# Brief: solar panel cleaning quadcopter

**Who needs it**
- Firms that wash ground and roof solar arrays under contract. Crews cannot walk on the panels, and booms on vehicles do not reach the middle rows.
- They want a battery quadcopter that carries its own water and washes from the air without touching the glass.
- Volume: 100 a year.

**Work**
- Carries 50 litres of water.
- Two water jets, supplied at 25 bar.
- Each jet can be aimed in flight from level to 20° down, and over 40° from side to side.
- At every aim the jets start at least 100 mm outside the propeller circles, seen from above, so that the downwash does not break them up.
- At least 5 minutes in the air from a full tank, with a fifth of the charge left.

**Mass and size**
- 48 kg with battery and empty tank.
- Take-off mass at most 110 kg.
- Packs into 1300 x 1200 x 1000 mm for a van, with the spray gear taken off.
- The crew packs it by hand in the field, without tools.

**Must fit**
- The crews' battery pack: 66.6 V, 30 Ah, 12.5 kg, 260 x 165 x 303 mm, with a 10 x 12 mm rib up one broad face and an M6 thread in each end. It is changed by hand and must not go in the wrong way round.
- Quarter-inch quick-change fan nozzles.

**Environment**
- Outdoors, in dust, rain and its own spray.

**Making it**
- We are a small builder of working aircraft, with machining, sheet metal, welding and assembly in house. Suppliers cover castings, mouldings, composites, printed parts, rubber, springs, turned parts and electronics.

The designer's answer:

**What four rotors have to lift**

I start at the limit: 110 kg × 9.81 / 4 = 270 N per rotor in hover. The propeller sets the endurance. Hover power for a given thrust goes as one over the diameter, and with 1270 mm folding blades I expect 13 N m at 2360 rpm, or 55 A per motor. Pump and avionics add 19 A, so the pack gives 239 A. With a fifth kept back, 24 Ah / 239 A is 6.0 minutes. A 1000 mm propeller would shrink the machine, but it needs 1.27 times the rotor current, about 298 A in all, and 4.8 minutes misses the brief.

The rotors stand at x = ±775 and y = ±850 mm, which leaves 280 mm between the discs side to side. Direct-drive outrunners, 15 N m rated and 28 N m peak, cover the hover without a gearbox. At 3300 rpm thrust rises with speed squared to 270 × (3300/2360)² = 528 N, nearly twice the hover value. I design the arms for that.

At that speed each 254 g blade pulls about 0.254 × 0.25 m × 346² = 7.6 kN. Its pivot is therefore held at both ends, between a hub and a hub plate of 7075, with a steel sleeve clamped by an M8 screw.

**Where the water sits**

Fifty litres are nearly half the take-off mass, so they belong between the rotors. A tank slung wholly under the frame, above the pump, would need longer legs. A tank on top would put the water above the arms. I drop it through the frame instead: a shoulder rests on the side beams and a well hangs 323 mm below it. It is rotomoulded in HDPE with a 3.5 mm wall. That process suits one hollow piece at 100 a year, and asks for rounded edges and a shape that leaves the mould. The battery goes behind the tank, where it balances boom and avionics.

The tank's head stands 136 mm above the shoulder. At 116 mm the inside would come to about 49 litres even when brimful; the other 20 mm add 0.139 m² × 20 mm = 2.8 litres. The well holds 0.1086 m² × 323 mm = 35.1 litres, the sumps 0.2, and the head 0.139 m² × 129 mm = 17.9, less 1.3 for the slopes of its roof. That makes 51.9 litres.

A soft push-on cap shuts the filler over its strainer, so that a full tank does not splash out. Air for 18 L/min comes in through a 6 mm breather in the smaller cap, at about 0.2 kPa of suction. A 2 mm hole would take about 15 kPa, which pulls on the roof with 2 kN.

The frame is then a rectangle with a hole in it. Two 25 x 60 x 2 mm box beams run fore and aft. Milled corners are bonded into their ends, and 3 mm laser-cut plates lie above and below. In hover each rotor lifts 605 mm outboard of its beam, which puts 270 N × 605 / 63 = 2.6 kN into each plate at 63 mm spacing. Milled bulkheads carry the shear between the plates.

**Getting arms of 800 mm into a van**

Plug-in arms would pack smallest, but each time the crew would part connectors that carry 182 A at the peak. Folding arms keep the leads whole. All four cannot fold at one level, since front and rear arms overlap beside the tank. I roll the rear hinges 15° and the front ones 8° the other way. After 131° of fold the rear pods stand roughly 165 mm higher and the front ones 95 mm lower.

The arm is a bought 50 x 46 mm carbon tube. At the end of its socket, 723 mm from the rotor, peak thrust gives 528 × 723 / 3480 mm³ = 110 MPa.

The hinge is milled in 6061, with a 10 mm pin on one side of the arm and an over-centre lever on the other. The lever hooks an eccentric catch pin, set at assembly to draw the faces shut with 1 kN. At peak thrust the rear hook carries about 5 kN: 4 kN as its half of the bending over 51 mm of height, and 1 kN because the rolled hinge lets lift push toward folding. On the catch pin's 6 mm journal 5 kN is 177 MPa of shear, past yield for annealed 303. The lever turns on a 6 mm pin that takes the same pull, so both pins are 17-4 PH, hardened to H900, which yields in shear at about 670 MPa. The preload removes play, but does not keep the faces tight along their lower edge under full lift. A spring plunger under the hinge is a second lock, and also holds the folded arm.

Two 6.5 mm leads and a signal lead cross each fold in a slit conduit. It runs through 21 mm liners with rounded mouths, and three loose turns in the tube pay out as the arm folds.

**Pods that breathe and get wet**

The motor base, with the lower half of the tube clamp as a separate cap, is milled. The stator carrier and bell cap are turned, then milled. The covers are injection moulded in glass-filled nylon: 400 of each a year justify moulds, and they get walls of about 2.5 mm and draft. The bell draws air past the controller's fins, and water that comes in with it leaves through slots and drains.

**Keeping the jets out of the downwash**

Nozzles under the body would spray into the rotor wash. I put them on two 16 mm carbon lances ahead of the nose. The worst case is the boom fully down with the nozzles swung outward: the orifice is then about 130 mm outside the propeller circle. A boom 100 mm shorter would leave 75 mm and fail.

The boom turns in plastic bushes under the landing gear's front crossbar. I considered a servo at that pivot, but it would have to hold about 12 N m of boom weight all the time. An electric push rod with a self-locking screw works on a lever of 215 mm when level and 164 mm when down, so it needs 56 to 65 N of its 150 N. Its stroke gives 2.6° up to 27° down.

Each nozzle is swung 22.5° either way by a sealed 2 N m servo. The jet's 12 N passes through the swing axis, so the servo mainly bends the hose.

Water power is 25 bar × 18 L/min = 750 W, which suits a bought plunger pump with an 1100 W motor. The pump stands on rubber buffers in a bent sheet box between the skids. The skids are 28 x 1.5 mm 6061 tube, bent, welded and aged. Their crossbar sockets are cut after welding, so that distortion does not reach the bars. Small clamps on boom and strut are printed in PA12, since no tool pays at these numbers.

**Power, assembly and service**

The pack slides down between two bent guides. Turned round, its rib lands on the deck. An anti-spark plug feeds a potted distribution board under the rear deck.

Frame and avionics come first, then landing gear with pump box, battery guides, arms, tank, boom and nose. The board slides in from behind, the leads are plugged in, and the rear bulkhead shuts the bay. Battery and propellers go on last. The suction filter's bowl unscrews by hand from below, and the board comes out the way it went in.

**Check against the brief**

- 50 litres: met by calculation. The inside works out at about 52 litres, which leaves 2 litres of air over a full load.
- 25 bar: missed at the nozzles. The pump gives 25 bar at most, and at 9 L/min each lance's hose alone loses about 0.022 × 1.4 m / 5 mm × 29 kPa = 1.8 bar. A pump of higher pressure must replace it; the fittings' losses and the motor's power are still to be worked out.
- Aim: met, 27° down and 45° across.
- Jets outside the propeller circles: met, about 130 mm at the worst aim.
- 5 minutes: to be tested; 6.0 by calculation at constant full-tank current.
- 48 kg: missed. My estimate is 54 kg, 13% over. I find no cheap cure, so will the buyer take 54 kg?
- 110 kg: not shown yet. 54 + 50 = 104 kg is an estimate, and the parts still to be drawn add to it. They must be added up, and the first machine weighed.
- Packed size: met by layout, about 1150 mm long, under 1100 wide and under 900 high.
- Packing without tools: met for the arms, missed for the boom. Its clamps, rod pin and hose ferrules need tools, and the servo leads unplug only under the nose cover. Hand clamps, a quick-release pin, quick couplings and sealed plugs at the lances must replace them. The clamps' grip, a way to keep the pin from turning in its clevis, and the room for couplings and plugs are still to be worked out.
- Battery and nozzle fit: met. The guides leave 261 x 166 mm for the pack's 260 x 165 mm, thumb screws fit its M6 threads, and turned round its rib overlaps the deck by 9 mm. The nozzle couplers are quarter-inch.
- Dust, rain and spray: to be tested. The board is potted, but the nose is open behind and below and relies on splash-proof units, and the motors draw unfiltered air through their windings.

Other weak spots:
- The latch needs a pull test before flight.
- The filler's lid holds by its stretch alone, and must be tried with a full tank before flight. By layout it clears the folded rear blades by about 12 mm.
- One side must be folded after the other. With both rear arms forward, the battery out and the tank empty, the machine nods onto its boom. The skids need longer toes, their reach still to be worked out.
- There is no stop button. The pilot disarms by radio, and pulling the battery plug isolates the machine. A second radio stop, on its own receiver, must work on the ground, as the plug lies between turning blades. How it switches off all five drivers without the flight controller, and is kept from doing so in the air, is still to be worked out.

Still to be drawn into the model that follows:
- Release waits for the skid toes, the second radio stop, the pump of higher pressure, and the boom's hand clamps, quick-release pin, quick couplings and sealed plugs.

design.py (build123d, millimetres) builds the pieces and their assembly, and ends with product, the parts list, where each made piece names the folder of its shop programs. Its other words: bodies: what moves as one, the first standing still; joins: how the copies of a body hold; joints: a tree, each at 0 in the pose drawn; stops: copies that meet at the end of a range; loops: pins that close a linkage; springs: their two ends; cables: drawn only; order: each copy with the way it comes from, and how far; show: about six seconds of the product at work; carries: the load of its use; yearly: how many are made in a year; spec: the ratings, loads, sizes and flows of such a product; drives: what moves each axis; tools: tool points with their payload; balances: it walks, flies, swims or balances. Part 1 of 6:

FILE: design.py
"""Solar panel cleaning quadcopter: 50 litre tank, four folding arms, pitching boom with two swinging nozzles."""

import math
from collections import namedtuple
from functools import cache

from build123d import *


# Arms, in the order front right, front left, rear left, rear right. The nose points to -y.
ARM_Z = 520
MOTOR_X, MOTOR_Y = 775, 850
SIDE, END = (1, -1, -1, 1), (-1, -1, 1, 1)
SWEEP = {-1: 45, 1: 41}  # front and rear arm, from the x axis
REACH = {-1: 803, 1: 755}  # from the hinge's face to the rotor
LEAN = {-1: -8, 1: 15}  # the hinge is rolled about its arm: the rear arms fold above the front ones
ROTOR_AT = (126, 20, 4, 60)
BLADE_AT = (0, -4, -4, 8, -8, 16, -4, 10)
ARM_D, ARM_WALL = 50, 2

# Frame
BEAM_W, BEAM_H, BEAM_WALL, BEAM_LENGTH = 25, 60, 2, 500
BEAM_X, BEAM_Y = 169.5, 45
BEAM_BOLTS = (11, 34)  # from each end
BEAM_SLOT, BEAM_SLOT_AT = (36, 34), 65  # cable way in the inner wall, and its middle from each end
TRIM_T, TRIM_LIP = 1.2, 3  # rubber edging round that way
TENON, TENON_PLAY, TENON_R, LEAD_IN = 43, 0.4, 2, 1  # epoxy fills the play, which takes up the scatter of the extruded bore
CORNER_INNER, CORNER_OUTER, CORNER_FACE = 148, 200, 42
CORNER_SCREWS = ((-35, 34), (-35, -34), (-60, 0))  # along and across the arm
CABLE_WAY, LINER_BORE, LINER_LENGTH, LINER_MOUTH = 24, 21, 98, (36, 8)  # the mouth: diameter, depth
CONDUIT_D = 18.5  # corrugated conduit NW 14 in the liners, bore 14.3
PLATE_T = 3  # top and floor plates carry the arms' moment as a pair, with 2.6 kN in each
FRONT_BAY, REAR_BAY = (-396, -178), (209, 302)
TONGUE_HALF = 126
BULKHEAD, BULKHEAD_Y, BULKHEAD_SCREWS, BULKHEAD_POCKET = (216, 8), (-185, 216, 296), (-102, -34, 34, 102), (56, 48, 6)

# Folding hinge: x along the arm from the face where it parts, y toward its pin
HINGE_H, BASE_T, HINGE_BACK = 66, 26, -50
HINGE_BOLT, HINGE_BOLT_SINK = 18, 14  # half the square of four M6
DOWEL_D, HINGE_DOWEL, HINGE_DOWEL_Z = 5, 16, 25  # two dowels set the lean
PIVOT_Y, PIVOT_D, LUG_R, KNUCKLE_R, KNUCKLE_H = 44, 10, 12, 11.5, 42
FOLD = 131  # the knuckle's nose lands on the floor of the fork
LOCK_R, LOCK_PIN, LOCK_THREAD, LOCK_LENGTH, LOCK_TRAVEL = 16.5, 6, 12, 20, 6  # index plunger M12 x 1.5 under the hinge, so far beyond its pin
LOCK_NOSE, LOCK_BOSS, LOCK_GAP = 6, 8.5, 0.5  # metal round it in knuckle and lug, and its thread's end off the knuckle
BUSH_D, BUSH_FLANGE, BUSH_LENGTH, BUSH_LIP = 12, 18, 9, 1
SOCKET_BLOCK, SOCKET_SHOULDER, SOCKET_FLOOR = 30, 24.2, 6
SLEEVE = ((64, 55), (60, 80))  # diameter, end
SLEEVE_RIBS, SLEEVE_RIB, RIB_BLEND = (-56, 0, 56), (4, 3.5), 6.5  # angles; width, height
TUBE_SCREW_X, TUBE_SCREW_Z = {1: 41, -1: 44}, 30.5  # staggered, so that the tube fits one way only
RELIEF_D, DOWEL_GRIP = 8.2, 0.03
LATCH_Y, LATCH_PIN, LEVER_PIVOT, LEVER_CATCH, LEVER_FLOOR = -40, 6, -8, 18, -30
CAM_D, CAM_THROW, CAM_NIP, OVER_CENTRE = 7, 0.4, 0.02, 1  # the catch pin is an eccentric, set to draw the hinge shut with 1 kN
CATCH_JOURNALS, CATCH_HEAD, CATCH_THREAD = (8, 6), (10, 4), 9
CAM_Y = LATCH_Y - OVER_CENTRE
CATCH_Y = CAM_Y + CAM_THROW
LEVER_H, LEVER_TIP_H, LEVER_HEEL, LEVER_TAPER, LEVER_END = 36, 18, -24, (34, 100), 136
LEVER_STEPS = ((12, -34), (LEVER_CATCH + CAM_D / 2 - CAM_NIP, CAM_Y - CAM_D / 2), (30, -37), (LEVER_END, -44))  # boss, notch, tooth, handle: end, inner face
LEVER_RAMP = 6  # at 45 degrees: the catch pin lifts the lever as the arm swings home
LEVER_NOTCH_R = 3  # the notch's corners carry the arm's pull
LEVER_SPRING_X, LEVER_SPRING_SEATS, SPRING_POCKET = -18, (-43, -26), 9
SPRING_CUP = 2  # above this depth the lever's pocket is open to the heel, which swings past the spring
PAD_LENGTH, PAD_T, PAD_SCREWS = 32, 17, (110, 130)

# Motor pod: origin on the rotor's axis at the height of the tube, x outward
POD_R, POD_NECK, POD_WALL, POD_TOP, CLAMP_GAP = 60, 38, 4, 36, 0.5
CLAMP_X, CLAMP_H, CLAMP_FLANGE, CLAMP_WEB = (-143, -88), 30, 16, 24
CLAMP_SCREWS = [(x, y) for x in (-133, -98) for y in (-31.5, 31.5)]
POD_DOWEL, POD_DOWEL_X = 8, -115  # through the clamp into the tube: it sets and keeps the rotor upright
ESC_SIZE, ESC_X, ESC_TOP, ESC_PITCH = (88, 56, 28), -8, 14, (76, 44)
PHASE_HOLE = (-53, 22)  # place, diameter
AIR_SLOTS, AIR_SLOT, AIR_SLOT_X, FIN_PITCH, AIR_HOLES = 5, (42, 3.5), -24, 7, (17, 24, 14)  # the bell draws air past the controller's fins
BOWL_ROWS = ((-30, 66, 38, -85), (-20, 75, 45, -87), (22, 76, 46, -88))  # height, radius, half width at the neck, end
GUARD_ROWS = (BOWL_ROWS[-1], (38.5, 65, 42, -87.5))
BOWL_SCREWS = [(x, y) for x in (-32, -4) for y in (-22, 22)]
GUARD_SCREWS, GUARD_MOUTH, GUARD_DRAINS = ((-78, -22), (-78, 22)), 57, (((-46, 53), 9), ((47, 53), 4))
BOWL_DRAIN = ((-55, 46), 7)
BUMP_X, BUMP_D, BUMP_H, LAMP_D = 32, (60, 48), 26, 36
BUMP_DRAIN = (7, 7, 4)  # in the inboard rim of the lamp's well: diameter, height, draft
SHROUD = ((30, -42), (47, -22), (47, 40), (32, 60))  # half of its outline
SHROUD_PANEL, SHROUD_SCREW, SHROUD_DRAFT = (48, 19, 42.5, 10), (-100, 24), 1  # width, height, place, depth
SKIN = 2.5  # wall of the covers

# Motor, inside
BELL_D, RING_BORE, RING_Z = 140, 135, (40, 85)
CAP_RIM, CAP_TOP, CAP_FLAT, CAP_T, CAP_SPIGOT, CAP_BORE = 93.5, 104, 36, 4, 10, 126
CAP_PRESS, RING_PIN, RING_PINS = 0.06, (2.5, 6), 6  # the flux ring is pressed on, and pinned flush through every third vane
VENTS, VENT_W, VENT_TOP = 18, 17, 91
STACK_D, STACK_BORE, STACK_Z, SLOTS, POLES, AIR_GAP = 128, 96, (50, 74), 36, 42, 0.7
BEARING_D, BEARING_BORE, BEARING_W, BEARING_Z, BEARING_LIP = 35, 17, 10, (34.5, 66), 31  # 6003-2RS, play C3
BEARING_SEAT, BEARING_SLIDE, BEARING_JOURNAL = BEARING_D - 0.02, BEARING_D + 0.02, BEARING_BORE + 0.01  # N7 above, H7 below, and k5
STACK_NIP, WAVE_WASHER, PILOT_BOSS = 0.5, (34.6, 29, 0.4, 1.7), (40, 28, 29.5)  # washer: outside, inside, sheet, fitted height; boss: outside, inside, underside
CARRIER_TOP, CARRIER_FOOT, CARRIER_STEP, CARRIER_PCD, CARRIER_SPOKE, CARRIER_WINDOW = 78, 80, 100, 62, 10, (21.5, 45)
SHAFT_COLLAR, SHAFT_FLANGE, SHAFT_FLANGE_T, SHAFT_SPIGOT, SHAFT_END, SHAFT_BORE = 22, 42, 8, 16, 110, (10, 56)
RETAINER_T, RETAINER_PCD = 3, 10

# Propeller
HUB_T, HUB_W, HUB_PCD, BLADE_BOLT = 8, 40, 30, 42
HUB_WALL = (18.5, 22.5, 11)  # stop for the blades: from, to, height
ROOT_R, ROOT_T, SHANK_HALF, SHANK_END, BLADE_SLEEVE, WASHER_T = 18, 15, 18, (27, 32), 12, 1
BLADE_PLAY, BLADE_RING, BLADE_RING_SEAT = 0.2, (13, 2), (18, 1.4)  # an O-ring, squeezed by a fifth, presses the upper washer
BLADE_ROWS = (  # from the bolt: leading and trailing edge, their heights, thickness, camber
    (14, 15, -15, 0, 0, 13, 0), (34, 17.5, -17.5, 1, -1, 13, 0), (56, 22, -32, 5, -7, 12, 1), (82, 28, -58, 9, -16, 10.5, 3.5),
    (114, 32, -72, 11, -21, 9, 5), (165, 33, -69, 12, -16, 8.2, 5), (240, 31, -57, 14, -7, 7.2, 4.5), (330, 28, -45, 16, 2, 6, 3.5),
    (420, 24, -35, 17, 8, 5, 2), (495, 19, -28, 16, 10, 4, 1.5), (545, 13, -26, 12, 8, 3.2, 1), (576, 2, -27, 6, 4, 2.5, 0.5),
    (593, -16, -29, 1, 0, 1.6, 0))
AEROFOIL = ((0, 0, 0), (0.02, 1.5, 0.15), (0.26, 1.25, 1.4), (0.6, 0.4, 1.2), (1, 0, 0))  # poles: chord, thickness, camber
BLADE_EDGE, DRAFT = 0.8, 1.5

# Tank: heights from its shoulder, which lies on the side beams
TANK_Z, TANK_WALL, TANK_EDGE, TANK_BLEND = 551.5, 3.5, 12, 4
TANK_PLAN = ((135, -175), (195, -125), (195, 162), (155, 207))
TANK_H, TANK_BROW, TANK_CHAMFER = 136, 108, (26, 30)
TANK_FACET = (17, 30, 98)  # on the brow's corners: in along the front wall, down it, and the height at the side wall
TANK_SCOOP = (60, 125, 8)  # across the roof: from, to, depth; it runs out level, so that the mould's rear half draws
WELL_HALF, WELL_Y, WELL_DEPTH, WELL_R = 154, (-170, 202), 323, 42
SUMP_X, SUMP_W, SUMP_DEPTH, SUMP_Y, PORT_Y, PORT_D = 75, 50, 9, (-152, 180), -128, 20
PORT_HOLE, PORT_SEAL, SEAL_SQUEEZE = 25, (31, 2), 0.6  # top-hat grommet: its flange, and what the fitting takes of its wall of 3.1
TANK_PAD_W, TANK_PAD_Y = 23, (-120, 160)
NECK_Y = -25  # the filler stands on the mould's parting
VENT_X, VENT_NECK, VENT_H, VENT_FOOT, VENT_HOLE, VENT_BORE = -88, 50, 34, 54, 25, 20
VENT_FLANGE, VENT_DRIVE = (84, 2.5), (74, 6, 3)  # diameter, rim; holes for the welder's drive pins: circle, count, diameter
FILLER_X, FILLER_D, FILLER_TILT, FILLER_H, FILLER_COLLAR = 128, 104, 15, 54, (110, 22)  # the collar: diameter, how far below the mouth
FILLER_LID = (2.5, 19)  # wall, depth of its skirt
CAP_D, CAP_H, CAP_PITCH, CAP_FLUTES = 60, 25, 2, 24
TANK_FRONT_INSERTS, INSERT = ((-46, -250), (50, -259)), (10, 11)  # blind, moulded in: diameter, depth
BRACKET_HALF, BRACKET_T, BRACKET_FOOT, BRACKET_DROP, BRACKET_BOLT = 56, 2, 24, 22, 46  # an angle before and one behind the tank hold it down

# Nose
NOSE_PLAN = ((0, -442), (90, -437), (144, -413), (177, -370), (183, -325), (172, -182))
NOSE_DECK = ((0, -438), (88, -433), (143, -411), (163, -335), (181, -318), (170, -182))
NOSE_FLOOR, NOSE_CREASE, NOSE_SEAM, NOSE_TOP, NOSE_TUCK = 475, 510, 536, 565, 14
NOSE_STEP = ((-445, 117, 113, 567), (-310, 139, 131, 578), (-180, 139, 131, 578))  # y, half width at foot and top, height
NOSE_HUMP = ((-445, 90, 85, 570), (-310, 118, 98, 586), (-180, 126, 104, 598))
TOWER_X, TOWER = (134, 169), ((-305, NOSE_TOP), (-275, 605), (-252, 605), (-215, NOSE_TOP))
NOSE_SIDE_END, NOSE_BACK, NOSE_EAVES = -352, -320, 561
RECESS_HALF, RECESS_TOP, RECESS_BACK = (47, 39), 518, -402
CHIN_LEADS = (512, 482)  # ways for the leads of lamp and camera
NOSE_POSTS, NOSE_DECK_SCREWS = ((-116, -408), (0, -426), (116, -408)), ((-126, -262), (126, -262))
NOSE_FLOOR_SCREWS = ((-112, -340), (-62, -384), (62, -384), (112, -340))
SEAM_GAP, GASKET_T, GASKET_SINK, GASKET_LIP, GASKET_W = 0.7, 4, 2, 1.5, 7  # foam in a rebate, squeezed by a third
CAMERA_W, CAMERA_SLOPE, CAMERA_LEG, CAMERA_T = 56, 40, 42, 2
LAMP_BAR, LAMP_BAR_Y, LAMP_SCREWS, LAMP_HANGERS = (70, 34, 21), -424, 22, 28

# Avionics and supply
TRAY_HALF, TRAY_Y, TRAY_T, BUFFER = 120, (-392, -232), 2, 15
LEAD_HOLE, LOOM_HOLE, GROMMET_LIP = (-72, -306, 18), (134, 240, 22), 2
TRAY_BUFFERS = [(x, y) for x in (-100, 100) for y in (-378, -246)]
RADIO_AERIALS, WHIP = ((0, -215), (-112, 256)), (10, 84)  # one hangs before the tank, one stands behind it
BOARD, BOARD_Y, BOARD_DROP, BOARD_T = (124, 67), 256, 25, 2
POT, POT_WALL, POT_COVER = (130, 67.6), 1.6, 6  # the tray's inside, its wall, and the resin over the board
BOARD_SCREWS = [(x, y) for x in (-32, 32) for y in (-28, 28)]
MOTOR_SOCKETS = [(side * 52, end * 21.5) for side, end in zip(SIDE, END)]
BRANCH_SOCKETS = ((54, 0), (-54, 0))  # pump, avionics
BOARD_PARTS = {  # place, and the room that each takes
    "F1": ((33, -4.5), (13, 3.6, 3.5)), "F2": ((-33, 4.5), (13, 3.6, 3.5)), "C1": ((14, 22), (13, 11, 11)), "C2": ((-14, 22), (13, 11, 11)), "R1": ((38.5, 5), (3.5, 7.5, 1.5)),
    "R2": ((-38.5, -5), (3.5, 7.5, 1.5)), "R3": ((0, -28), (7.5, 3.5, 1.5)), "D1": ((38.5, 12), (2, 4.5, 1.5)), "D2": ((-38.5, -12), (2, 4.5, 1.5)), "D3": ((0, -20), (9.5, 6.5, 3))}
BATTERY_SOCKET, BATTERY_PLUG_H, BATTERY_POLES, PLUG_GRIP = (44, 22, 31), 38, 24, 0.04
SOCKET_NOSE, SOCKET_PIN, SOCKET_FLANGE, SOCKET_GASKET = 6, (8, 18), (72, 38, 6), (2, 1.6)  # the gasket: free and squeezed
FLANGE_SCREWS = [(x, y) for x in (-29, 29) for y in (-12, 12)]
MOTOR_PLUG, MOTOR_NOSE, BRANCH_PLUG = 12, 9.5, (16, 9)  # each motor lead has a round plug of its own, which passes the liners
BATTERY_PINS, MOTOR_PINS, BRANCH_PINS, PINS_BACK = (BATTERY_POLES, 8.2), (13, 6), (7.2, 2.7), 6  # pitch and hole: the pack's plug, 8 mm bullets, XT60
BATTERY, BATTERY_Y, BATTERY_KEY = (260, 165, 303), 387.5, (10, 12)  # a pack that is turned round lands on the deck with this rib
GUIDE_T, GUIDE_LIP, GUIDE_SHELF, GUIDE_FLANGE = 3, 21, 41, 32
BATTERY_SCREW_Y, BATTERY_SCREW_Z = 30, 525

# Landing gear
LEG_D, LEG_WALL, LEG_BEND, LEG_HALF, LEG_STUB_END = 28, 1.5, 56, 340, 205
LEG_TOP, SPLAY, FOOT_T = 465, 7.5, 4
FOOT_ARC, FOOT_RUN = 75, 25
STUB_D, STUB_WALL, STUB_LENGTH, STUB_START, STUB_BOLT = 25, 3, 52, 7, 27
BAR_D, BAR_WALL, BAR_SHORT = 20, 1.5, 17
UPPER_BAR_Z, LOWER_BAR_Z, BATTERY_BAR_Z, RAIL_Z, MIDDLE_BAR_Y = 402, 128, 255, 98, 70
GUSSET, GUSSET_T = (44, 30), 3
SADDLE, SADDLE_UNDER = (34, 42), 17
LEG_SLEEVES, LEG_SLEEVE_T = ((350, 408), (125, 275)), 1.2  # on the front legs: from, to

# Pump box and what holds it
BOX_HALF, BOX_Y, BOX_Z, BOX_T, LID_LIP, LID_EAVES = 116.5, (-214, 18), (85, 193.5), 1.5, 17, 8
BOX_SCREWS = (-196, 0)
BEARER_X, CLAMP_T, CLAMP_R, CLAMP_JAW, CLAMP_SCREW, SLIT = 100, 10, 15, (24, 12), 17, 3
ELBOW_AT, GROMMET_AT, GROMMET_HOLE = (-80, 166), (84, 148), 35
FLOOR_LEADS, FLOOR_HOLE = ((55, 0), (-70, 0)), 10  # radar and level switch
HOSE_TEE_D, CLIP_T, CLIP_W, CLIP_SCREW = 14, 1.2, 10, 14
CLIPS = ((-42, -160, 1), (0, -132, -1))  # under the floor, for tee and drain tap: place, and the side of the screw
FILTER_AT, FILTER_D, FILTER_NECK, FILTER_SCREW = (78, -165), 36, 30, 24
Hose = namedtuple("Hose", "bore d thread")
FEED, LANCE_HOSE, SUCTION = Hose(6, 10, 10), Hose(5, 8.5, 10), Hose(12, 15, 16)
TAIL, TAIL_THREAD, HOSE_SQUEEZE = 15, 5, 0.6  # each hose is screwed onto its barb by a ferrule
CLINCH = (4.2, 6.3, 1.5)  # self-clinching nut M3: hole, body, height
PUMP_Y, PUMP_FEET = -92, [(x, y) for x in (-62, 22) for y in (-48, 48)]

# Boom and strut
BOOM_Y, BOOM_Z, LANCE_X, LANCE_D, LANCE_WALL = -312, 98, 171, 16, 1
CROSS_AT, HEAD_AT = 316, 890  # ahead of the boom's axis
TEE_D, TEE_RUN, TEE_BRANCH, TEE_EAR, TEE_SCREWS = 22, 36, 38, 12.5, (13, 32)
HANGER_X = 126.8
STRUT_TOP, STRUT_FOOT = (-23, -26), (20, 29)  # pins, from the upper crossbar and from the cross tube
STRUT_D, STRUT_BODY, ROD_D, STROKE = 17, 350, 8, (-10, 90)

# Nozzle head: x ahead from its rear edge, z from the lance's axis
HEAD_PLAN = ((0, 17.5), (158, 17.5), (258, 36))
HEAD_SEAM, HEAD_Z, HEAD_T = 86, (-28, 14), 2.5
HEAD_BLOCK, HEAD_BLOCK_SCREWS = (3, 92), ((9, 12), (80, 13))
CHEEK_X, CHEEK_T, CHEEK_INSET, CHEEK_PITCH = 165, 6, 4, 22.5
SWING_X, SWING = 206, 22.5
CARRIER_BLOCK, CARRIER_HALF, CARRIER_ARM, CARRIER_PIN = (22, 46), 10, 3, 5
HORN_PITCH, HORN_TOP = 14, 17  # 25-tooth servo disc


# ---------------------------------------------------------------- Helpers

ON = (Align.CENTER, Align.CENTER, Align.MIN)
UNDER = (Align.CENTER, Align.CENTER, Align.MAX)
UP, DOWN, RIGHT, LEFT, BACK, FORE = (0, 0, 1), (0, 0, -1), (1, 0, 0), (-1, 0, 0), (0, 1, 0), (0, -1, 0)
SMA, G18, G14 = 6.35, 9.728, 13.157
PITCH = {3: 0.5, 4: 0.7, 5: 0.8, 6: 1, 8: 1.25, 10: 1, 12: 1.5, 16: 1.5, 30: 1.5, SMA: 0.706, G18: 0.907, G14: 1.337}  # metric: coarse to M8, then fine
Bore = namedtuple("Bore", "place d depth kind seat sink")


def sin(degrees):
    return math.sin(math.radians(degrees))


def cos(degrees):
    return math.cos(math.radians(degrees))


def tan(degrees):
    return math.tan(math.radians(degrees))


def facing(point, way):
    """A place whose z points out of a face."""
    return Location(Plane(origin=point, z_dir=way))


def spot(place, x=0, y=0, z=0):
    return (place * Pos(x, y, z)).position


def aim(place, x=0, y=0, z=0):
    return spot(place, x, y, z) - place.position


def ring_of(pcd, count, z, start=0):
    return [(pcd / 2 * cos(start + 360 * k / count), pcd / 2 * sin(start + 360 * k / count), z) for k in range(count)]


def polar(centre, r, angle):
    return centre[0] + r * cos(angle), centre[1] + r * sin(angle)


def tangent(point, centre, r, way):
    """Where a line from a point touches a circle: anticlockwise of the point (1), or clockwise (-1)."""
    x, y = point[0] - centre[0], point[1] - centre[1]
    return polar(centre, r, math.degrees(math.atan2(y, x) + way * math.acos(r / math.hypot(x, y))))


def both_sides(half):
    """A whole outline from the points of its right half."""
    return [*half, *[(-x, *rest) for x, *rest in reversed(half) if x]]


def around(half):
    """A whole outline from the points of its upper half."""
    return [(x, -y, *r) for x, y, *r in half] + half[::-1]


def inset(points, by):
    """An anticlockwise outline, moved inward."""
    moved = []
    for a, b, c in zip([points[-1], *points], points, [*points[1:], points[0]]):
        u, v = (Vector(b) - Vector(a)).normalized(), (Vector(c) - Vector(b)).normalized()
        mitre = Vector(-u.Y - v.Y, u.X + v.X) * (by / (1 + u.dot(v)))
        moved.append((b[0] + mitre.X, b[1] + mitre.Y))
    return moved


def bores(points, way, d, depth, kind="through", seat=0, sink=0):
    """Like holes. kind: through, blind, ream, dowel (reamed blind), tap (blind) or thread (tapped through); seat, sink: a counterbore."""
    return [Bore(facing(point, way), d, depth, kind, seat, sink) for point in points]


def drill(holes):
    for hole in holes:
        with Locations(hole.place):
            if hole.seat:
                Cylinder(hole.seat / 2, hole.sink, align=UNDER, mode=Mode.SUBTRACT)
            Cylinder(hole.d / 2, hole.depth, align=UNDER, mode=Mode.SUBTRACT)
            if hole.kind == "tap":
                Cylinder((hole.d - PITCH[hole.d]) / 2, hole.depth + 2 * PITCH[hole.d], align=UNDER, mode=Mode.SUBTRACT)
            if hole.kind == "dowel":
                r = hole.d / 2 - 0.1
                Cylinder(r, hole.depth + 0.5, align=UNDER, mode=Mode.SUBTRACT)
                with Locations((0, 0, -hole.depth - 0.5)):
                    Cone(0, r, 0.6 * r, align=UNDER, mode=Mode.SUBTRACT)


def seats(holes, above=0):
    """Where the heads of the screws in these holes bear."""
    return [hole.place * Pos(0, 0, above - hole.sink) for hole in holes]


def slab(x, y, z, mode=Mode.ADD):
    """A box between two values on each axis."""
    with Locations((sum(x) / 2, sum(y) / 2, sum(z) / 2)):
        Box(abs(x[1] - x[0]), abs(y[1] - y[0]), abs(z[1] - z[0]), mode=mode)


def rod(start, way, d, length, mode=Mode.ADD):
    with Locations(facing(start, way)):
        Cylinder(d / 2, length, align=ON, mode=mode)


def shape(points, plane=Plane.XY, radius=0):
    """A sketch of one outline; a third number at a point rounds that corner."""
    with BuildSketch(plane) as sketch:
        Polygon(*[point[:2] for point in points], align=None)
        for point in points:
            if r := point[2] if len(point) > 2 else radius:
                fillet(sketch.vertices().sort_by_distance((*point[:2], 0))[0], r)
    return sketch.sketch


def turned(profile):
    """A round body from its (radius, height) outline."""
    revolve(shape(profile, Plane.XZ), Axis.Z)


def flange(start, end, out, up, t, straight, angle=90):
    """Sheet bent at a radius of one thickness. start, end: where the bend begins on its inner face."""
    along = Vector(end) - Vector(start)
    plane = Plane(origin=start, x_dir=out, z_dir=Vector(out).cross(Vector(up)))
    inner, outer = [(r * sin(angle), t - r * cos(angle)) for r in (t, 2 * t)]
    run = Vector(cos(angle), sin(angle)) * straight
    with BuildSketch(plane) as section:
        with BuildLine():
            RadiusArc((0, 0), inner, -t)
            Polyline(inner, Vector(inner) + run, Vector(outer) + run, outer)
            RadiusArc(outer, (0, -t), 2 * t)
            Line((0, -t), (0, 0))
        make_face()
    extrude(section.sketch, along.length, dir=along.normalized())


def tube(d, wall, length, holes=()):
    """Round tube along x from the origin."""
    with BuildPart() as part:
        with BuildSketch(Plane.YZ):
            Circle(d / 2)
            Circle(d / 2 - wall, mode=Mode.SUBTRACT)
        extrude(amount=length)
        drill(holes)
    return part.part


def ring(d, bore, height):
    with BuildPart() as part:
        Cylinder(d / 2, height, align=ON)
        Hole(bore / 2)
    return part.part


def hose_tail(place, hose):
    """A thread for the ferrule and a barb of two teeth, along the z of a place."""
    r, tooth = hose.bore / 2, (TAIL - TAIL_THREAD - 2) / 2
    barb = [point for n in (2, 1) for point in ((r, TAIL - n * tooth), (r + 0.5, TAIL - n * tooth))]
    with BuildPart(mode=Mode.PRIVATE) as tail:
        turned([(r - 0.7, 0), (hose.thread / 2, 0), (hose.thread / 2, TAIL_THREAD), (r, TAIL_THREAD), *barb, (r - 0.1, TAIL), (r - 0.7, TAIL)])
    add(place * tail.part)


# ---------------------------------------------------------------- Places

FOUR = range(4)
HEADING = [math.degrees(math.atan2(END[k] * sin(SWEEP[END[k]]), SIDE[k] * cos(SWEEP[END[k]]))) for k in FOUR]
PODS = [Pos(SIDE[k] * MOTOR_X, END[k] * MOTOR_Y, ARM_Z) * Rot(0, 0, HEADING[k]) for k in FOUR]
ARMS = [PODS[k] * Pos(-REACH[END[k]], 0, 0) for k in FOUR]
HAND = [-SIDE[k] * END[k] for k in FOUR]  # 1: the pin lies left of the arm, and the rotor turns clockwise
HINGES = [ARMS[k] * Rot(LEAN[END[k]] if HAND[k] > 0 else 180 - LEAN[END[k]], 0, 0) for k in FOUR]
ROTORS = [Pos(PODS[k].position) * Rot(0, 0, ROTOR_AT[k]) for k in FOUR]
CORNERS = [Pos(SIDE[k] * BEAM_X, BEAM_Y + END[k] * BEAM_LENGTH / 2, ARM_Z) for k in FOUR]
DECK, KEEL = ARM_Z + BEAM_H / 2, ARM_Z - BEAM_H / 2  # top and underside of the beams
GEARS = [Pos(0, BEAM_Y, LEG_TOP) * Rot(0, 0, turn) * Pos(BEAM_X, 0, 0) * Rot(0, -SPLAY, 0) for turn in (0, 180)]
FRONT_LEG, REAR_LEG = BEAM_Y - LEG_HALF, BEAM_Y + LEG_HALF
TANK = Pos(0, 0, TANK_Z)
HEADS = [Pos(side * LANCE_X, BOOM_Y - HEAD_AT, BOOM_Z) * Rot(0, 0, -90) for side in (1, -1)]
SWINGS = [head * Pos(SWING_X, 0, 0) for head in HEADS]


# ---------------------------------------------------------------- Frame

BEAM_HOLES = bores([(0, end * (BEAM_LENGTH / 2 - at), BEAM_H / 2) for end in (-1, 1) for at in BEAM_BOLTS], UP, 6.6, BEAM_H)


def beam(hand):
    with BuildPart() as part:
        with BuildSketch(Plane.XZ):
            Rectangle(BEAM_W, BEAM_H)
            Rectangle(BEAM_W - 2 * BEAM_WALL, BEAM_H - 2 * BEAM_WALL, mode=Mode.SUBTRACT)
        extrude(amount=BEAM_LENGTH / 2, both=True)
        with BuildSketch(Plane.YZ):
            with GridLocations(BEAM_LENGTH - 2 * BEAM_SLOT_AT, 0, 2, 1):
                RectangleRounded(*BEAM_SLOT, 8)
        extrude(amount=-hand * BEAM_W, mode=Mode.SUBTRACT)
        drill(BEAM_HOLES)
    return part.part


def make_right_beam():
    return beam(1)


def make_left_beam():
    return beam(-1)


def make_slot_trim():
    """A closed channel over the edge of the beam's cable way; the wall's middle lies on z = 0."""
    with BuildPart() as part:
        for grow, half, mode in ((TRIM_LIP, BEAM_WALL / 2 + TRIM_T, Mode.ADD), (TRIM_LIP, BEAM_WALL / 2, Mode.SUBTRACT), (0, BEAM_WALL / 2, Mode.ADD), (-TRIM_T, BEAM_WALL + TRIM_T, Mode.SUBTRACT)):
            with BuildSketch():
                RectangleRounded(BEAM_SLOT[1] + 2 * grow, BEAM_SLOT[0] + 2 * grow, 8 + grow)
            extrude(amount=half, both=True, mode=mode)
    return part.part


def at_arm(k, along, across):
    """A point in plan, along arm k from its hinge's face and across toward the hinge pin."""
    point = spot(ARMS[k], along, HAND[k] * across)
    return point.X, point.Y


def corner_screws(k):
    return [at_arm(k, *at) for at in CORNER_SCREWS]


def tenon_bolts(k):
    return [(SIDE[k] * BEAM_X, CORNERS[k].position.Y - END[k] * at) for at in BEAM_BOLTS]


def corner_holes(k):
    face, (x0, y0, _) = CORNERS[k].inverse() * HINGES[k] * Pos(-BASE_T, 0, 0), CORNERS[k].position
    holes = bores([face.position], aim(face, 1), CABLE_WAY, LINER_LENGTH - BASE_T)
    holes += bores([spot(face, 0, y, z) for y in (-HINGE_BOLT, HINGE_BOLT) for z in (-HINGE_BOLT, HINGE_BOLT)], aim(face, 1), 6, 15, "tap")
    for way in (1, -1):
        holes += bores([(x - x0, y - y0, way * BEAM_H / 2) for x, y in corner_screws(k)], (0, 0, way), 5, 12, "tap")
        holes += bores([(x - x0, y - y0, way * (BEAM_H / 2 - BEAM_WALL - TENON_PLAY)) for x, y in tenon_bolts(k)], (0, 0, way), 6, 13, "tap")
    return holes + bores([spot(face, 0, 0, way * HINGE_DOWEL_Z) for way in (1, -1)], aim(face, 1), DOWEL_D - DOWEL_GRIP, HINGE_DOWEL / 2, "dowel")


def corner(k):
    """Joins beam, plates and hinge. The hinge's bolts lean, so each corner is a piece of its own."""
    x0, y0, _ = CORNERS[k].position
    near, far = at_arm(k, -BASE_T, CORNER_FACE), at_arm(k, -BASE_T, -CORNER_FACE)
    plan = [(SIDE[k] * CORNER_INNER, y0), (SIDE[k] * CORNER_OUTER, y0), near, far, (SIDE[k] * CORNER_INNER, far[1])]
    with BuildPart() as part:
        extrude(shape([(x - x0, y - y0) for x, y in plan]), BEAM_H / 2, both=True)
        with BuildSketch(Plane.XZ):
            RectangleRounded(BEAM_W - 2 * (BEAM_WALL + TENON_PLAY), BEAM_H - 2 * (BEAM_WALL + TENON_PLAY), TENON_R)
        extrude(amount=END[k] * TENON)
        chamfer(part.faces().sort_by(Axis.Y)[0 if END[k] > 0 else -1].edges(), LEAD_IN)
        drill(corner_holes(k))
    return part.part


def make_front_right_corner():
    return corner(0)


def make_front_left_corner():
    return corner(1)


def make_rear_left_corner():
    return corner(2)


def make_rear_right_corner():
    return corner(3)


BULKHEAD_HOLES = [hole for way in (1, -1) for hole in bores([(x, 0, way * BEAM_H / 2) for x in BULKHEAD_SCREWS], (0, 0, way), 4, 10, "tap")]
BULKHEAD_POINTS = [(x, y) for y in BULKHEAD_Y for x in BULKHEAD_SCREWS]


def make_bulkhead():
    """The shear web between top and floor plate."""
    with BuildPart() as part:
        Box(*BULKHEAD, BEAM_H)
        with BuildSketch(Plane.XZ.offset(BULKHEAD[1] / 2)):
            with GridLocations(BULKHEAD_SCREWS[1] - BULKHEAD_SCREWS[0], 0, 3, 1):
                RectangleRounded(*BULKHEAD_POCKET[:2], 8)
        extrude(amount=-BULKHEAD_POCKET[2], mode=Mode.SUBTRACT)
        drill(BULKHEAD_HOLES)
    return part.part


def plate_holes(end):
    corners = [k for k in FOUR if END[k] == end]
    webs = [(x, y, 4.5) for x, y in BULKHEAD_POINTS if y * end > 0]
    return [(*at, 5.5) for k in corners for at in corner_screws(k)] + [(*at, 6.6) for k in corners for at in tenon_bolts(k)] + webs


def plate(half, holes, windows=(), t=PLATE_T):
    """A flat plate from half its outline, its holes (x, y, d) and its windows (x, y, width, length)."""
    with BuildPart() as part:
        with BuildSketch():
            add(shape(both_sides(half)))
            for x, y, d in holes:
                with Locations((x, y)):
                    Circle(d / 2, mode=Mode.SUBTRACT)
            for x, y, width, length in windows:
                with Locations((x, y)):
                    RectangleRounded(width, length, min(width, length) / 4, mode=Mode.SUBTRACT)
        extrude(amount=t)
    return part.part


FRONT_FACE, REAR_FACE = [[at_arm(k, -BASE_T - 0.5, across) for across in (CORNER_FACE, -CORNER_FACE)] for k in (0, 3)]
FRONT_TOP_TAPS = bores([(x, y, PLATE_T) for x, y in NOSE_DECK_SCREWS], UP, 3, PLATE_T, "thread")
FRONT_FLOOR_TAPS = bores([(x, y, PLATE_T) for x, y in NOSE_FLOOR_SCREWS], UP, 3, PLATE_T, "thread")
REAR_PLATE = [(184, REAR_BAY[0]), (184, 262), (203, 295), *REAR_FACE, (140, REAR_FACE[1][1]), (140, REAR_BAY[1], 10)]


def make_front_top_plate():
    half = [(CORNER_INNER, FRONT_FACE[1][1]), *FRONT_FACE[::-1], (206, -200), (199, -142), (192, -136), (142, FRONT_BAY[1])]
    with BuildPart() as part:
        add(plate(half, plate_holes(-1), [(0, -238, 50, 36)]))
        drill(FRONT_TOP_TAPS)
    return part.part


def make_front_floor_plate():
    half = [(96, FRONT_BAY[0]), (TONGUE_HALF, -376), (TONGUE_HALF, -315), (CORNER_INNER, FRONT_FACE[1][1]), *FRONT_FACE[::-1],
            (CORNER_OUTER, -205), (184, -161), (156, -161), (142, FRONT_BAY[1])]
    with BuildPart() as part:
        add(plate(half, plate_holes(-1) + [(x, y, 4.5) for x, y in TRAY_BUFFERS] + [LEAD_HOLE, (*RADIO_AERIALS[0], 6.5)], [(0, -352, 110, 44)]))
        drill(FRONT_FLOOR_TAPS)
    return part.part


def make_rear_top_plate():
    lamps = [BOARD_PARTS[lamp][0] for lamp in ("D1", "D2")]
    holes = [(x, BOARD_Y + y, d) for points, d in ((BOARD_SCREWS, 3.4), (FLANGE_SCREWS + lamps, 4.5)) for x, y in points] + [(*RADIO_AERIALS[1], 6.5)]
    return plate(REAR_PLATE, plate_holes(1) + holes, [(0, BOARD_Y, BATTERY_SOCKET[0] + 1, BATTERY_SOCKET[1] + 1)])


def make_rear_floor_plate():
    return plate(REAR_PLATE, plate_holes(1) + [LOOM_HOLE])


# Battery guide: a web with two lips, a shelf below and a flange above. Its origin lies on the inner face, at the shelf's underside.
GUIDE_X, GUIDE_Z = BATTERY[0] / 2 + 0.5, BATTERY_BAR_Z + BAR_D / 2
GUIDE_HALF, GUIDE_H = BATTERY[1] / 2 + 0.5 - GUIDE_T, DECK + PLATE_T - GUIDE_Z
GUIDE_LIP_Z, GUIDE_SHELF_HALF, GUIDE_FLANGE_END, GUIDE_BOLT = (30, 220), 60, -22, 28
GUIDE_FLARE, GUIDE_FLARE_X = (19, 30), (-GUIDE_T - GUIDE_LIP, -2 * GUIDE_T)  # the rear lip's top is bent outward, so long and by this angle, to lead the pack in


def guide_web():
    """The flat of the web, in y and z."""
    with BuildSketch() as web:
        Polygon((-GUIDE_HALF, 2 * GUIDE_T), (GUIDE_HALF, 2 * GUIDE_T), (GUIDE_HALF, GUIDE_H - 40), (GUIDE_HALF - 50, GUIDE_H - GUIDE_T), (-GUIDE_HALF, GUIDE_H - GUIDE_T), align=None)
        with Locations((0, 72), (0, 180)):
            RectangleRounded(110, 86, 16, mode=Mode.SUBTRACT)
        with Locations((BATTERY_SCREW_Y, BATTERY_SCREW_Z - GUIDE_Z)):
            Circle(3.3, mode=Mode.SUBTRACT)
        with Locations((-GUIDE_HALF - 11, ARM_Z - GUIDE_Z)):  # room for the cable liner
            Circle(15, mode=Mode.SUBTRACT)
    return web.sketch


GUIDE_FLANGE_HOLES = [(x - GUIDE_X, y - BATTERY_Y) for x, y in corner_screws(3)[1:]]


def make_right_battery_guide():
    with BuildPart() as part:
        extrude(Plane.YZ * guide_web(), GUIDE_T)
        for way in (-1, 1):
            flange(*[(0, way * GUIDE_HALF, z) for z in GUIDE_LIP_Z], (0, way, 0), LEFT, GUIDE_T, GUIDE_LIP)
        flange(*[(x, GUIDE_HALF + 2 * GUIDE_T, GUIDE_LIP_Z[1]) for x in GUIDE_FLARE_X], UP, BACK, GUIDE_T, *GUIDE_FLARE)
        flange(*[(0, way * GUIDE_SHELF_HALF, 2 * GUIDE_T) for way in (-1, 1)], DOWN, LEFT, GUIDE_T, GUIDE_SHELF)
        flange(*[(GUIDE_T, y, GUIDE_H - GUIDE_T) for y in (-GUIDE_HALF, GUIDE_FLANGE_END)], UP, RIGHT, GUIDE_T, GUIDE_FLANGE)
        drill(bores([(x, y, GUIDE_H + GUIDE_T) for x, y in GUIDE_FLANGE_HOLES] + [(-GUIDE_BOLT, REAR_LEG - BATTERY_Y, GUIDE_T)], UP, 5.5, GUIDE_T))
    return part.part


def make_left_battery_guide():
    with BuildPart() as part:
        add(mirror(make_right_battery_guide(), Plane.YZ, mode=Mode.PRIVATE))
    return part.part


# ---------------------------------------------------------------- Folding hinge

LUG_GAP = KNUCKLE_H + 2 * BUSH_LIP + 0.1
LUG_T = (HINGE_H - LUG_GAP) / 2
PIVOT, LOCK = (0, PIVOT_Y), (0, PIVOT_Y + LOCK_R)
FORK_FLOOR = polar(PIVOT, LOCK_R, 90 + FOLD)[1] - LOCK_NOSE
LOCK_TAPS = [hole for way in (1, -1) for hole in bores([(*LOCK, way * HINGE_H / 2)], (0, 0, way), LOCK_THREAD, LUG_T, "thread")]  # either lug may be the lower one
BASE_BOLT_HOLES = bores([(0, y, z) for y in (-HINGE_BOLT, HINGE_BOLT) for z in (-HINGE_BOLT, HINGE_BOLT)], RIGHT, 6.6, BASE_T, seat=11, sink=HINGE_BOLT_SINK)
BASE_HOLES = [
    *BASE_BOLT_HOLES,
    *bores([(0, 0, 0)], RIGHT, CABLE_WAY, BASE_T, "through", *LINER_MOUTH),
    *bores([(0, 0, way * HINGE_DOWEL_Z) for way in (1, -1)], RIGHT, DOWEL_D + DOWEL_GRIP, BASE_T, "ream"),
    *LOCK_TAPS,
    *bores([(0, PIVOT_Y, HINGE_H / 2)], UP, PIVOT_D, HINGE_H, "ream"),
    *bores([(LEVER_PIVOT, LATCH_Y, HINGE_H / 2)], UP, LATCH_PIN - DOWEL_GRIP, HINGE_H, "ream"),
    *bores([(LEVER_SPRING_X, LEVER_FLOOR, 0)], FORE, SPRING_POCKET, LEVER_SPRING_SEATS[1] - LEVER_FLOOR, "blind"),
]


def hinge_section(front):
    """Both halves share this outline across the arm, up to y = front."""
    top = HINGE_H / 2
    return [(HINGE_BACK, 4 - top), (HINGE_BACK + 4, -top), (front, -top), (front, top), (HINGE_BACK + 4, top), (HINGE_BACK, top - 4)]


def lever_slot(x):
    slab(x, (HINGE_BACK, LEVER_FLOOR), (-LEVER_H / 2 - 0.1, LEVER_H / 2 + 0.1), Mode.SUBTRACT)


def make_hinge_base():
    foot, front, back = PIVOT_Y - LUG_R, (LUG_R, PIVOT_Y + 4), (-BASE_T, PIVOT_Y - 2)
    with BuildPart() as part:
        extrude(shape(hinge_section(foot), Plane.YZ), -BASE_T)
        with BuildSketch():  # the lugs
            Polygon((-BASE_T, foot), (LUG_R / 2, foot), (LUG_R, foot + LUG_R / 2), front, tangent(front, LOCK, LOCK_BOSS, 1), tangent(back, LOCK, LOCK_BOSS, -1), back, align=None)
            with Locations(LOCK):
                Circle(LOCK_BOSS)
        extrude(amount=HINGE_H / 2, both=True)
        slab((-BASE_T, LUG_R), (FORK_FLOOR, LOCK[1] + LUG_R), (-LUG_GAP / 2, LUG_GAP / 2), Mode.SUBTRACT)
        lever_slot((-BASE_T, 0))
        drill(BASE_HOLES)
    return part.part


def make_cable_liner():
    """Lines base and corner, down z from the hinge's face. The leads bend over its trumpet when the arm folds"""
    bore, r, mouth, sink = LINER_BORE / 2, CABLE_WAY / 2 - 0.15, LINER_MOUTH[0] / 2 - 0.15, LINER_MOUTH[1]
    with BuildPart() as part:
        turned([(bore, -0.3, 7), (mouth, -0.3), (mouth, -sink), (r, -sink), (r, -LINER_LENGTH, 0.4), (bore, -LINER_LENGTH, 0.9)])
    return part.part


def make_socket_liner():
    """Its flange lies on the socket's floor, inside the tube"""
    bore, r, end = LINER_BORE / 2, LINER_MOUTH[0] / 2 - 0.15, SOCKET_FLOOR + 5
    with BuildPart() as part:
        turned([(bore, 0.3, 7), (r, 0.3), (r, SOCKET_FLOOR), (r + 3, SOCKET_FLOOR), (r + 3, SOCKET_FLOOR + 1.5), (bore + 4, end), (bore, end, 3)])
    return part.part


LOCK_SPACER = LOCK_LENGTH + LOCK_GAP - (HINGE_H - KNUCKLE_H) / 2
LOCK_HEX, LOCK_KNOB, LOCK_RING = (14, 7), (25, 24), (LOCK_THREAD + 4, LOCK_THREAD + 0.2)


def make_lock_body():
    """Its hexagon stands on z = 0."""
    with BuildPart() as part:
        Cylinder(LOCK_THREAD / 2, LOCK_LENGTH, align=UNDER)
        chamfer(part.edges().group_by(Axis.Z)[0], 0.9)
        hexagon((0, 0, 0), UP, *LOCK_HEX)
        Hole(LOCK_PIN / 2 + 0.03)
    return part.part


def make_lock_pin():
    """Springs into the knuckle at both ends of the fold: it is the open arm's second lock, and holds the folded arm."""
    r, tip, low, (knob, high) = LOCK_PIN / 2, -LOCK_LENGTH - LOCK_TRAVEL, LOCK_HEX[1] + 0.3, LOCK_KNOB
    with BuildPart() as part:
        turned([(0, tip), (r - 0.5, tip), (r, tip + 0.5), (r, low), (8, low), (8, low + 10, 4), (knob / 2, low + 14, 2), (knob / 2, low + high, 7), (0, low + high)])
    return part.part


def make_lock_spacer():
    return ring(*LOCK_RING, LOCK_SPACER)


def make_lock_plug():
    """Shuts the thread in the upper lug."""
    with BuildPart() as part:
        turned([(0, -8), (LOCK_THREAD / 2, -8), (LOCK_THREAD / 2, 0), (7.5, 0), (7.5, 2, 1), (0, 2)])
        key_socket(2, 5, 4)
    return part.part


TUBE_SCREW_HOLES = [hole for way in (1, -1) for hole in bores([(TUBE_SCREW_X[way], 0, way * HINGE_H / 2)], (0, 0, way), 5, 9, "thread", 11, HINGE_H / 2 - TUBE_SCREW_Z)]
CATCH_HOLES = [hole for z, d in zip((HINGE_H / 2, -LEVER_H / 2), CATCH_JOURNALS) for hole in bores([(LEVER_CATCH, CATCH_Y, z)], UP, d, (HINGE_H - LEVER_H) / 2, "ream")]
LOCK_HOLES = [hole for way in (1, -1) for hole in bores([(*polar(PIVOT, LOCK_R, 90 - fold), way * KNUCKLE_H / 2) for fold in (0, FOLD)], (0, 0, way), LOCK_PIN + 0.2, LOCK_TRAVEL + 1, "blind")]
SOCKET_HOLES = [
    *bores([(0, PIVOT_Y - KNUCKLE_R - RELIEF_D / 2, KNUCKLE_H / 2)], UP, RELIEF_D, KNUCKLE_H),
    *bores([(0, PIVOT_Y, KNUCKLE_H / 2)], UP, BUSH_D, KNUCKLE_H, "ream"),
    *bores([(SOCKET_FLOOR, 0, 0)], RIGHT, LINER_MOUTH[0], SOCKET_FLOOR),
    *CATCH_HOLES,
    *LOCK_HOLES,
    *TUBE_SCREW_HOLES,
]
SOCKET_BORE = ARM_D + 0.1  # bond line


def sleeve_rib(r):
    """A rib along x on a circle, with hollow flanks."""
    half, crest = SLEEVE_RIB[0] / 2, r + SLEEVE_RIB[1]
    reach, far = r + RIB_BLEND, math.hypot(crest, half)
    foot = math.degrees(math.atan2(half, crest) + math.acos((reach ** 2 + far ** 2 - RIB_BLEND ** 2) / (2 * reach * far)))
    with BuildSketch() as rib:
        Polygon((0, 0), polar((0, 0), r, -foot), (crest, -half), (crest, half), polar((0, 0), r, foot), align=None)
        with Locations(*[polar((0, 0), reach, way * foot) for way in (1, -1)]):
            Circle(RIB_BLEND, mode=Mode.SUBTRACT)
    return rib.sketch


def make_arm_socket():
    root, rim = (SOCKET_BLOCK, SLEEVE[0][0] / 2 + SLEEVE_RIB[1]), LOCK_R + LOCK_NOSE
    flank, rise = 90 + math.degrees(math.acos((KNUCKLE_R - LOCK_NOSE) / LOCK_R)), PIVOT_Y - root[1]
    blend = (SOCKET_BLOCK ** 2 + rise ** 2 - rim ** 2) / (2 * (rim + rise))  # from the knuckle's rim into the middle rib
    with BuildPart() as part:
        extrude(shape(hinge_section(SOCKET_SHOULDER), Plane.YZ), SOCKET_BLOCK)
        with BuildSketch():  # the knuckle, on which the lock's pin rides from one hole to the other
            with BuildLine():
                track = RadiusArc(polar(PIVOT, rim, math.degrees(math.atan2(blend - rise, SOCKET_BLOCK))), polar(PIVOT, rim, 90), -rim)
                nose = RadiusArc(track @ 1, polar(LOCK, LOCK_NOSE, flank), -LOCK_NOSE)
                eye = RadiusArc(polar(PIVOT, KNUCKLE_R, flank), polar(PIVOT, KNUCKLE_R, 270), -KNUCKLE_R)
                Line(nose @ 1, eye @ 0)
                Polyline(eye @ 1, (0, SOCKET_SHOULDER), (SOCKET_BLOCK, SOCKET_SHOULDER), root)
                RadiusArc(root, track @ 0, blend)
            make_face()
        extrude(amount=KNUCKLE_H / 2, both=True)
        for d, end in SLEEVE:
            with BuildSketch(Plane.YZ.offset(SOCKET_BLOCK)) as sleeve:
                Circle(d / 2)
                for angle in SLEEVE_RIBS:
                    add(sleeve_rib(d / 2), rotation=angle)
            extrude(sleeve.sketch, end - SOCKET_BLOCK)
        rod((SOCKET_FLOOR, 0, 0), RIGHT, SOCKET_BORE, SLEEVE[1][1], Mode.SUBTRACT)
        chamfer(part.faces().sort_by(Axis.X)[-1].inner_wires()[0].edges(), LEAD_IN)
        lever_slot((0, SOCKET_BLOCK))
        drill(SOCKET_HOLES)
    return part.part


CATCH_PLAY, CAM_Z = 0.03, (-(HINGE_H + LEVER_H) / 2, -(HINGE_H - LEVER_H) / 2 + 0.5)


def make_catch_pin():
    """Its head stands on z = 0. It is turned until all play is gone and the lever shuts with 50 N, and then locked by its nut. Hardened to H900."""
    upper, lower = CATCH_JOURNALS
    with BuildPart() as part:
        hexagon((0, 0, 0), UP, *CATCH_HEAD)
        rod((0, 0, 0), DOWN, upper - CATCH_PLAY, -CAM_Z[1])
        rod((0, -CAM_THROW, CAM_Z[1]), DOWN, CAM_D, CAM_Z[1] - CAM_Z[0])
        rod((0, 0, CAM_Z[0]), DOWN, lower - CATCH_PLAY, HINGE_H + CATCH_THREAD + CAM_Z[0])
        chamfer(part.edges().group_by(Axis.Z)[0], 0.6)
    return part.part

PAD_HOLES = bores([(x, HINGE_BACK, 0) for x in PAD_SCREWS], FORE, 3.4, LEVER_STEPS[3][1] - HINGE_BACK)
LEVER_HOLES = [
    *PAD_HOLES,
    *bores([(LEVER_PIVOT, LATCH_Y, LEVER_H / 2)], UP, LATCH_PIN + DOWEL_GRIP, LEVER_H, "ream"),
    *bores([(LEVER_SPRING_X, LEVER_STEPS[0][1], 0)], BACK, SPRING_POCKET, LEVER_STEPS[0][1] - LEVER_SPRING_SEATS[0], "blind"),
]
LEVER_RECESS = 1.5
HEEL = Vector(LEVER_PIVOT - LEVER_HEEL, LEVER_STEPS[0][1] - LATCH_Y)
LEVER_LIFT = math.degrees(math.asin((LEVER_FLOOR - LATCH_Y) / HEEL.length) - math.atan2(HEEL.Y, HEEL.X))  # until the heel meets the base


def make_latch_lever():
    """The notch's flank draws the catch pin in, and passes dead centre 2 degrees before it is home, so that load pulls it shut."""
    top = [(LEVER_HEEL, LEVER_H / 2), (LEVER_TAPER[0], LEVER_H / 2), (LEVER_TAPER[1], LEVER_TIP_H / 2, 20), (LEVER_END, LEVER_TIP_H / 2, 3)]
    with BuildPart() as part:
        extrude(shape([(x, -z, *r) for x, z, *r in top] + top[::-1], Plane.XZ.offset(-HINGE_BACK)), HINGE_BACK - LEVER_STEPS[0][1])
        for (start, _), (end, inner) in zip(LEVER_STEPS, LEVER_STEPS[1:]):
            slab((start, end), (inner, 0), (-LEVER_H, LEVER_H), Mode.SUBTRACT)
        fillet(part.edges().filter_by(Axis.Z).group_by(Axis.Y)[1], LEVER_NOTCH_R)
        slab((LEVER_HEEL, LEVER_SPRING_X), (LEVER_SPRING_SEATS[0] + SPRING_CUP, 0), (-SPRING_POCKET / 2, SPRING_POCKET / 2), Mode.SUBTRACT)
        x, y = LEVER_STEPS[2]
        extrude(shape([(x, y - LEVER_RAMP), (x, y), (x - LEVER_RAMP, y)]), LEVER_H, both=True, mode=Mode.SUBTRACT)
        extrude(shape([(LEVER_TAPER[0], -14), (LEVER_TAPER[1] - 4, -5), (LEVER_TAPER[1] - 4, 5), (LEVER_TAPER[0], 14)], Plane.XZ.offset(-HINGE_BACK), 3.5), -LEVER_RECESS, mode=Mode.SUBTRACT)
        drill(LEVER_HOLES)
    return part.part


LEVER_PAD_HOLES = bores([(x - sum(PAD_SCREWS) / 2, 0, 0) for x in PAD_SCREWS], UP, 3, 10, "tap")


def make_lever_pad():
    with BuildPart() as part:
        with BuildSketch():
            RectangleRounded(PAD_LENGTH, LEVER_TIP_H, 3)
        extrude(amount=-PAD_T)
        drill(LEVER_PAD_HOLES)
    return part.part


PIN_HEAD, PIN_GROOVE, PIN_LENGTH = (15, 2.5), (8, 1.1), HINGE_H + 4  # groove for E-clip DIN 6799 8
PIN_D = PIVOT_D - 0.03


def make_hinge_pin():
    r, groove, head = PIN_D / 2, -HINGE_H - 0.1, PIN_HEAD[0] / 2
    with BuildPart() as part:
        turned([(0, PIN_HEAD[1]), (head - 0.5, PIN_HEAD[1]), (head, PIN_HEAD[1] - 0.5), (head, 0), (r, 0), (r, groove), (PIN_GROOVE[0] / 2, groove), (PIN_GROOVE[0] / 2, groove - PIN_GROOVE[1]),
                (r, groove - PIN_GROOVE[1]), (r, 0.8 - PIN_LENGTH), (r - 0.8, -PIN_LENGTH), (0, -PIN_LENGTH)])
    return part.part


SPRING_D, SPRING_WIRE, SPRING_FREE = 8.5, 1.4, 20


def make_latch_spring():
    return ring(SPRING_D, SPRING_D - 2 * SPRING_WIRE, LEVER_SPRING_SEATS[1] - LEVER_SPRING_SEATS[0])


def arm_length(end):
    return REACH[end] + CLAMP_X[1] - SOCKET_FLOOR


def arm_tube(end):
    """Drilled in one jig. Of the two holes for the pod's dowel, one is on top on the right arm and the other on the left."""
    def wall_hole(x, angle, d):
        way = Vector(0, sin(angle), cos(angle))
        return bores([Vector(x - SOCKET_FLOOR, 0, 0) + way * ARM_D / 2], way, d, 2 * ARM_WALL)[0]

    sides = ((1, 0, LEAN[end]), (-1, 180, 180 - LEAN[end]))
    holes = [hole for way, screw, dowel in sides for hole in (wall_hole(TUBE_SCREW_X[way], screw, 5.1), wall_hole(REACH[end] + POD_DOWEL_X, dowel, DOWEL_D + DOWEL_GRIP))]
    return tube(ARM_D, ARM_WALL, arm_length(end), holes)


def make_front_arm_tube():
    return arm_tube(-1)


def make_rear_arm_tube():
    return arm_tube(1)


# ---------------------------------------------------------------- Motor pod


def flank_angle(r, neck):
    """Where the pod's straight flank leaves its round end."""
    return math.degrees(math.atan2(neck, CLAMP_X[1]) - math.acos(r / math.hypot(neck, CLAMP_X[1])))


def keyhole(r, neck, z, end=CLAMP_X[1]):
    """The pod in plan: round under the motor, narrowing to the clamp."""
    angle = flank_angle(r, neck)
    x, y = r * cos(angle), r * sin(angle)
    width = neck - (end - CLAMP_X[1]) / tan(angle)
    with BuildSketch(Plane.XY.offset(z)) as sketch:
        with BuildLine():
            ThreePointArc((x, -y), (r, 0), (x, y))
            Polyline((x, y), (end, width), (end, -width), (x, -y))
        make_face()
    return sketch.sketch


ESC_SCREWS = [(ESC_X + x * ESC_PITCH[0] / 2, y * ESC_PITCH[1] / 2) for x in (-1, 1) for y in (-1, 1)]
CARRIER_SCREW_HOLES = bores(ring_of(CARRIER_PCD, 4, POD_TOP - POD_WALL), DOWN, 5.5, POD_WALL)
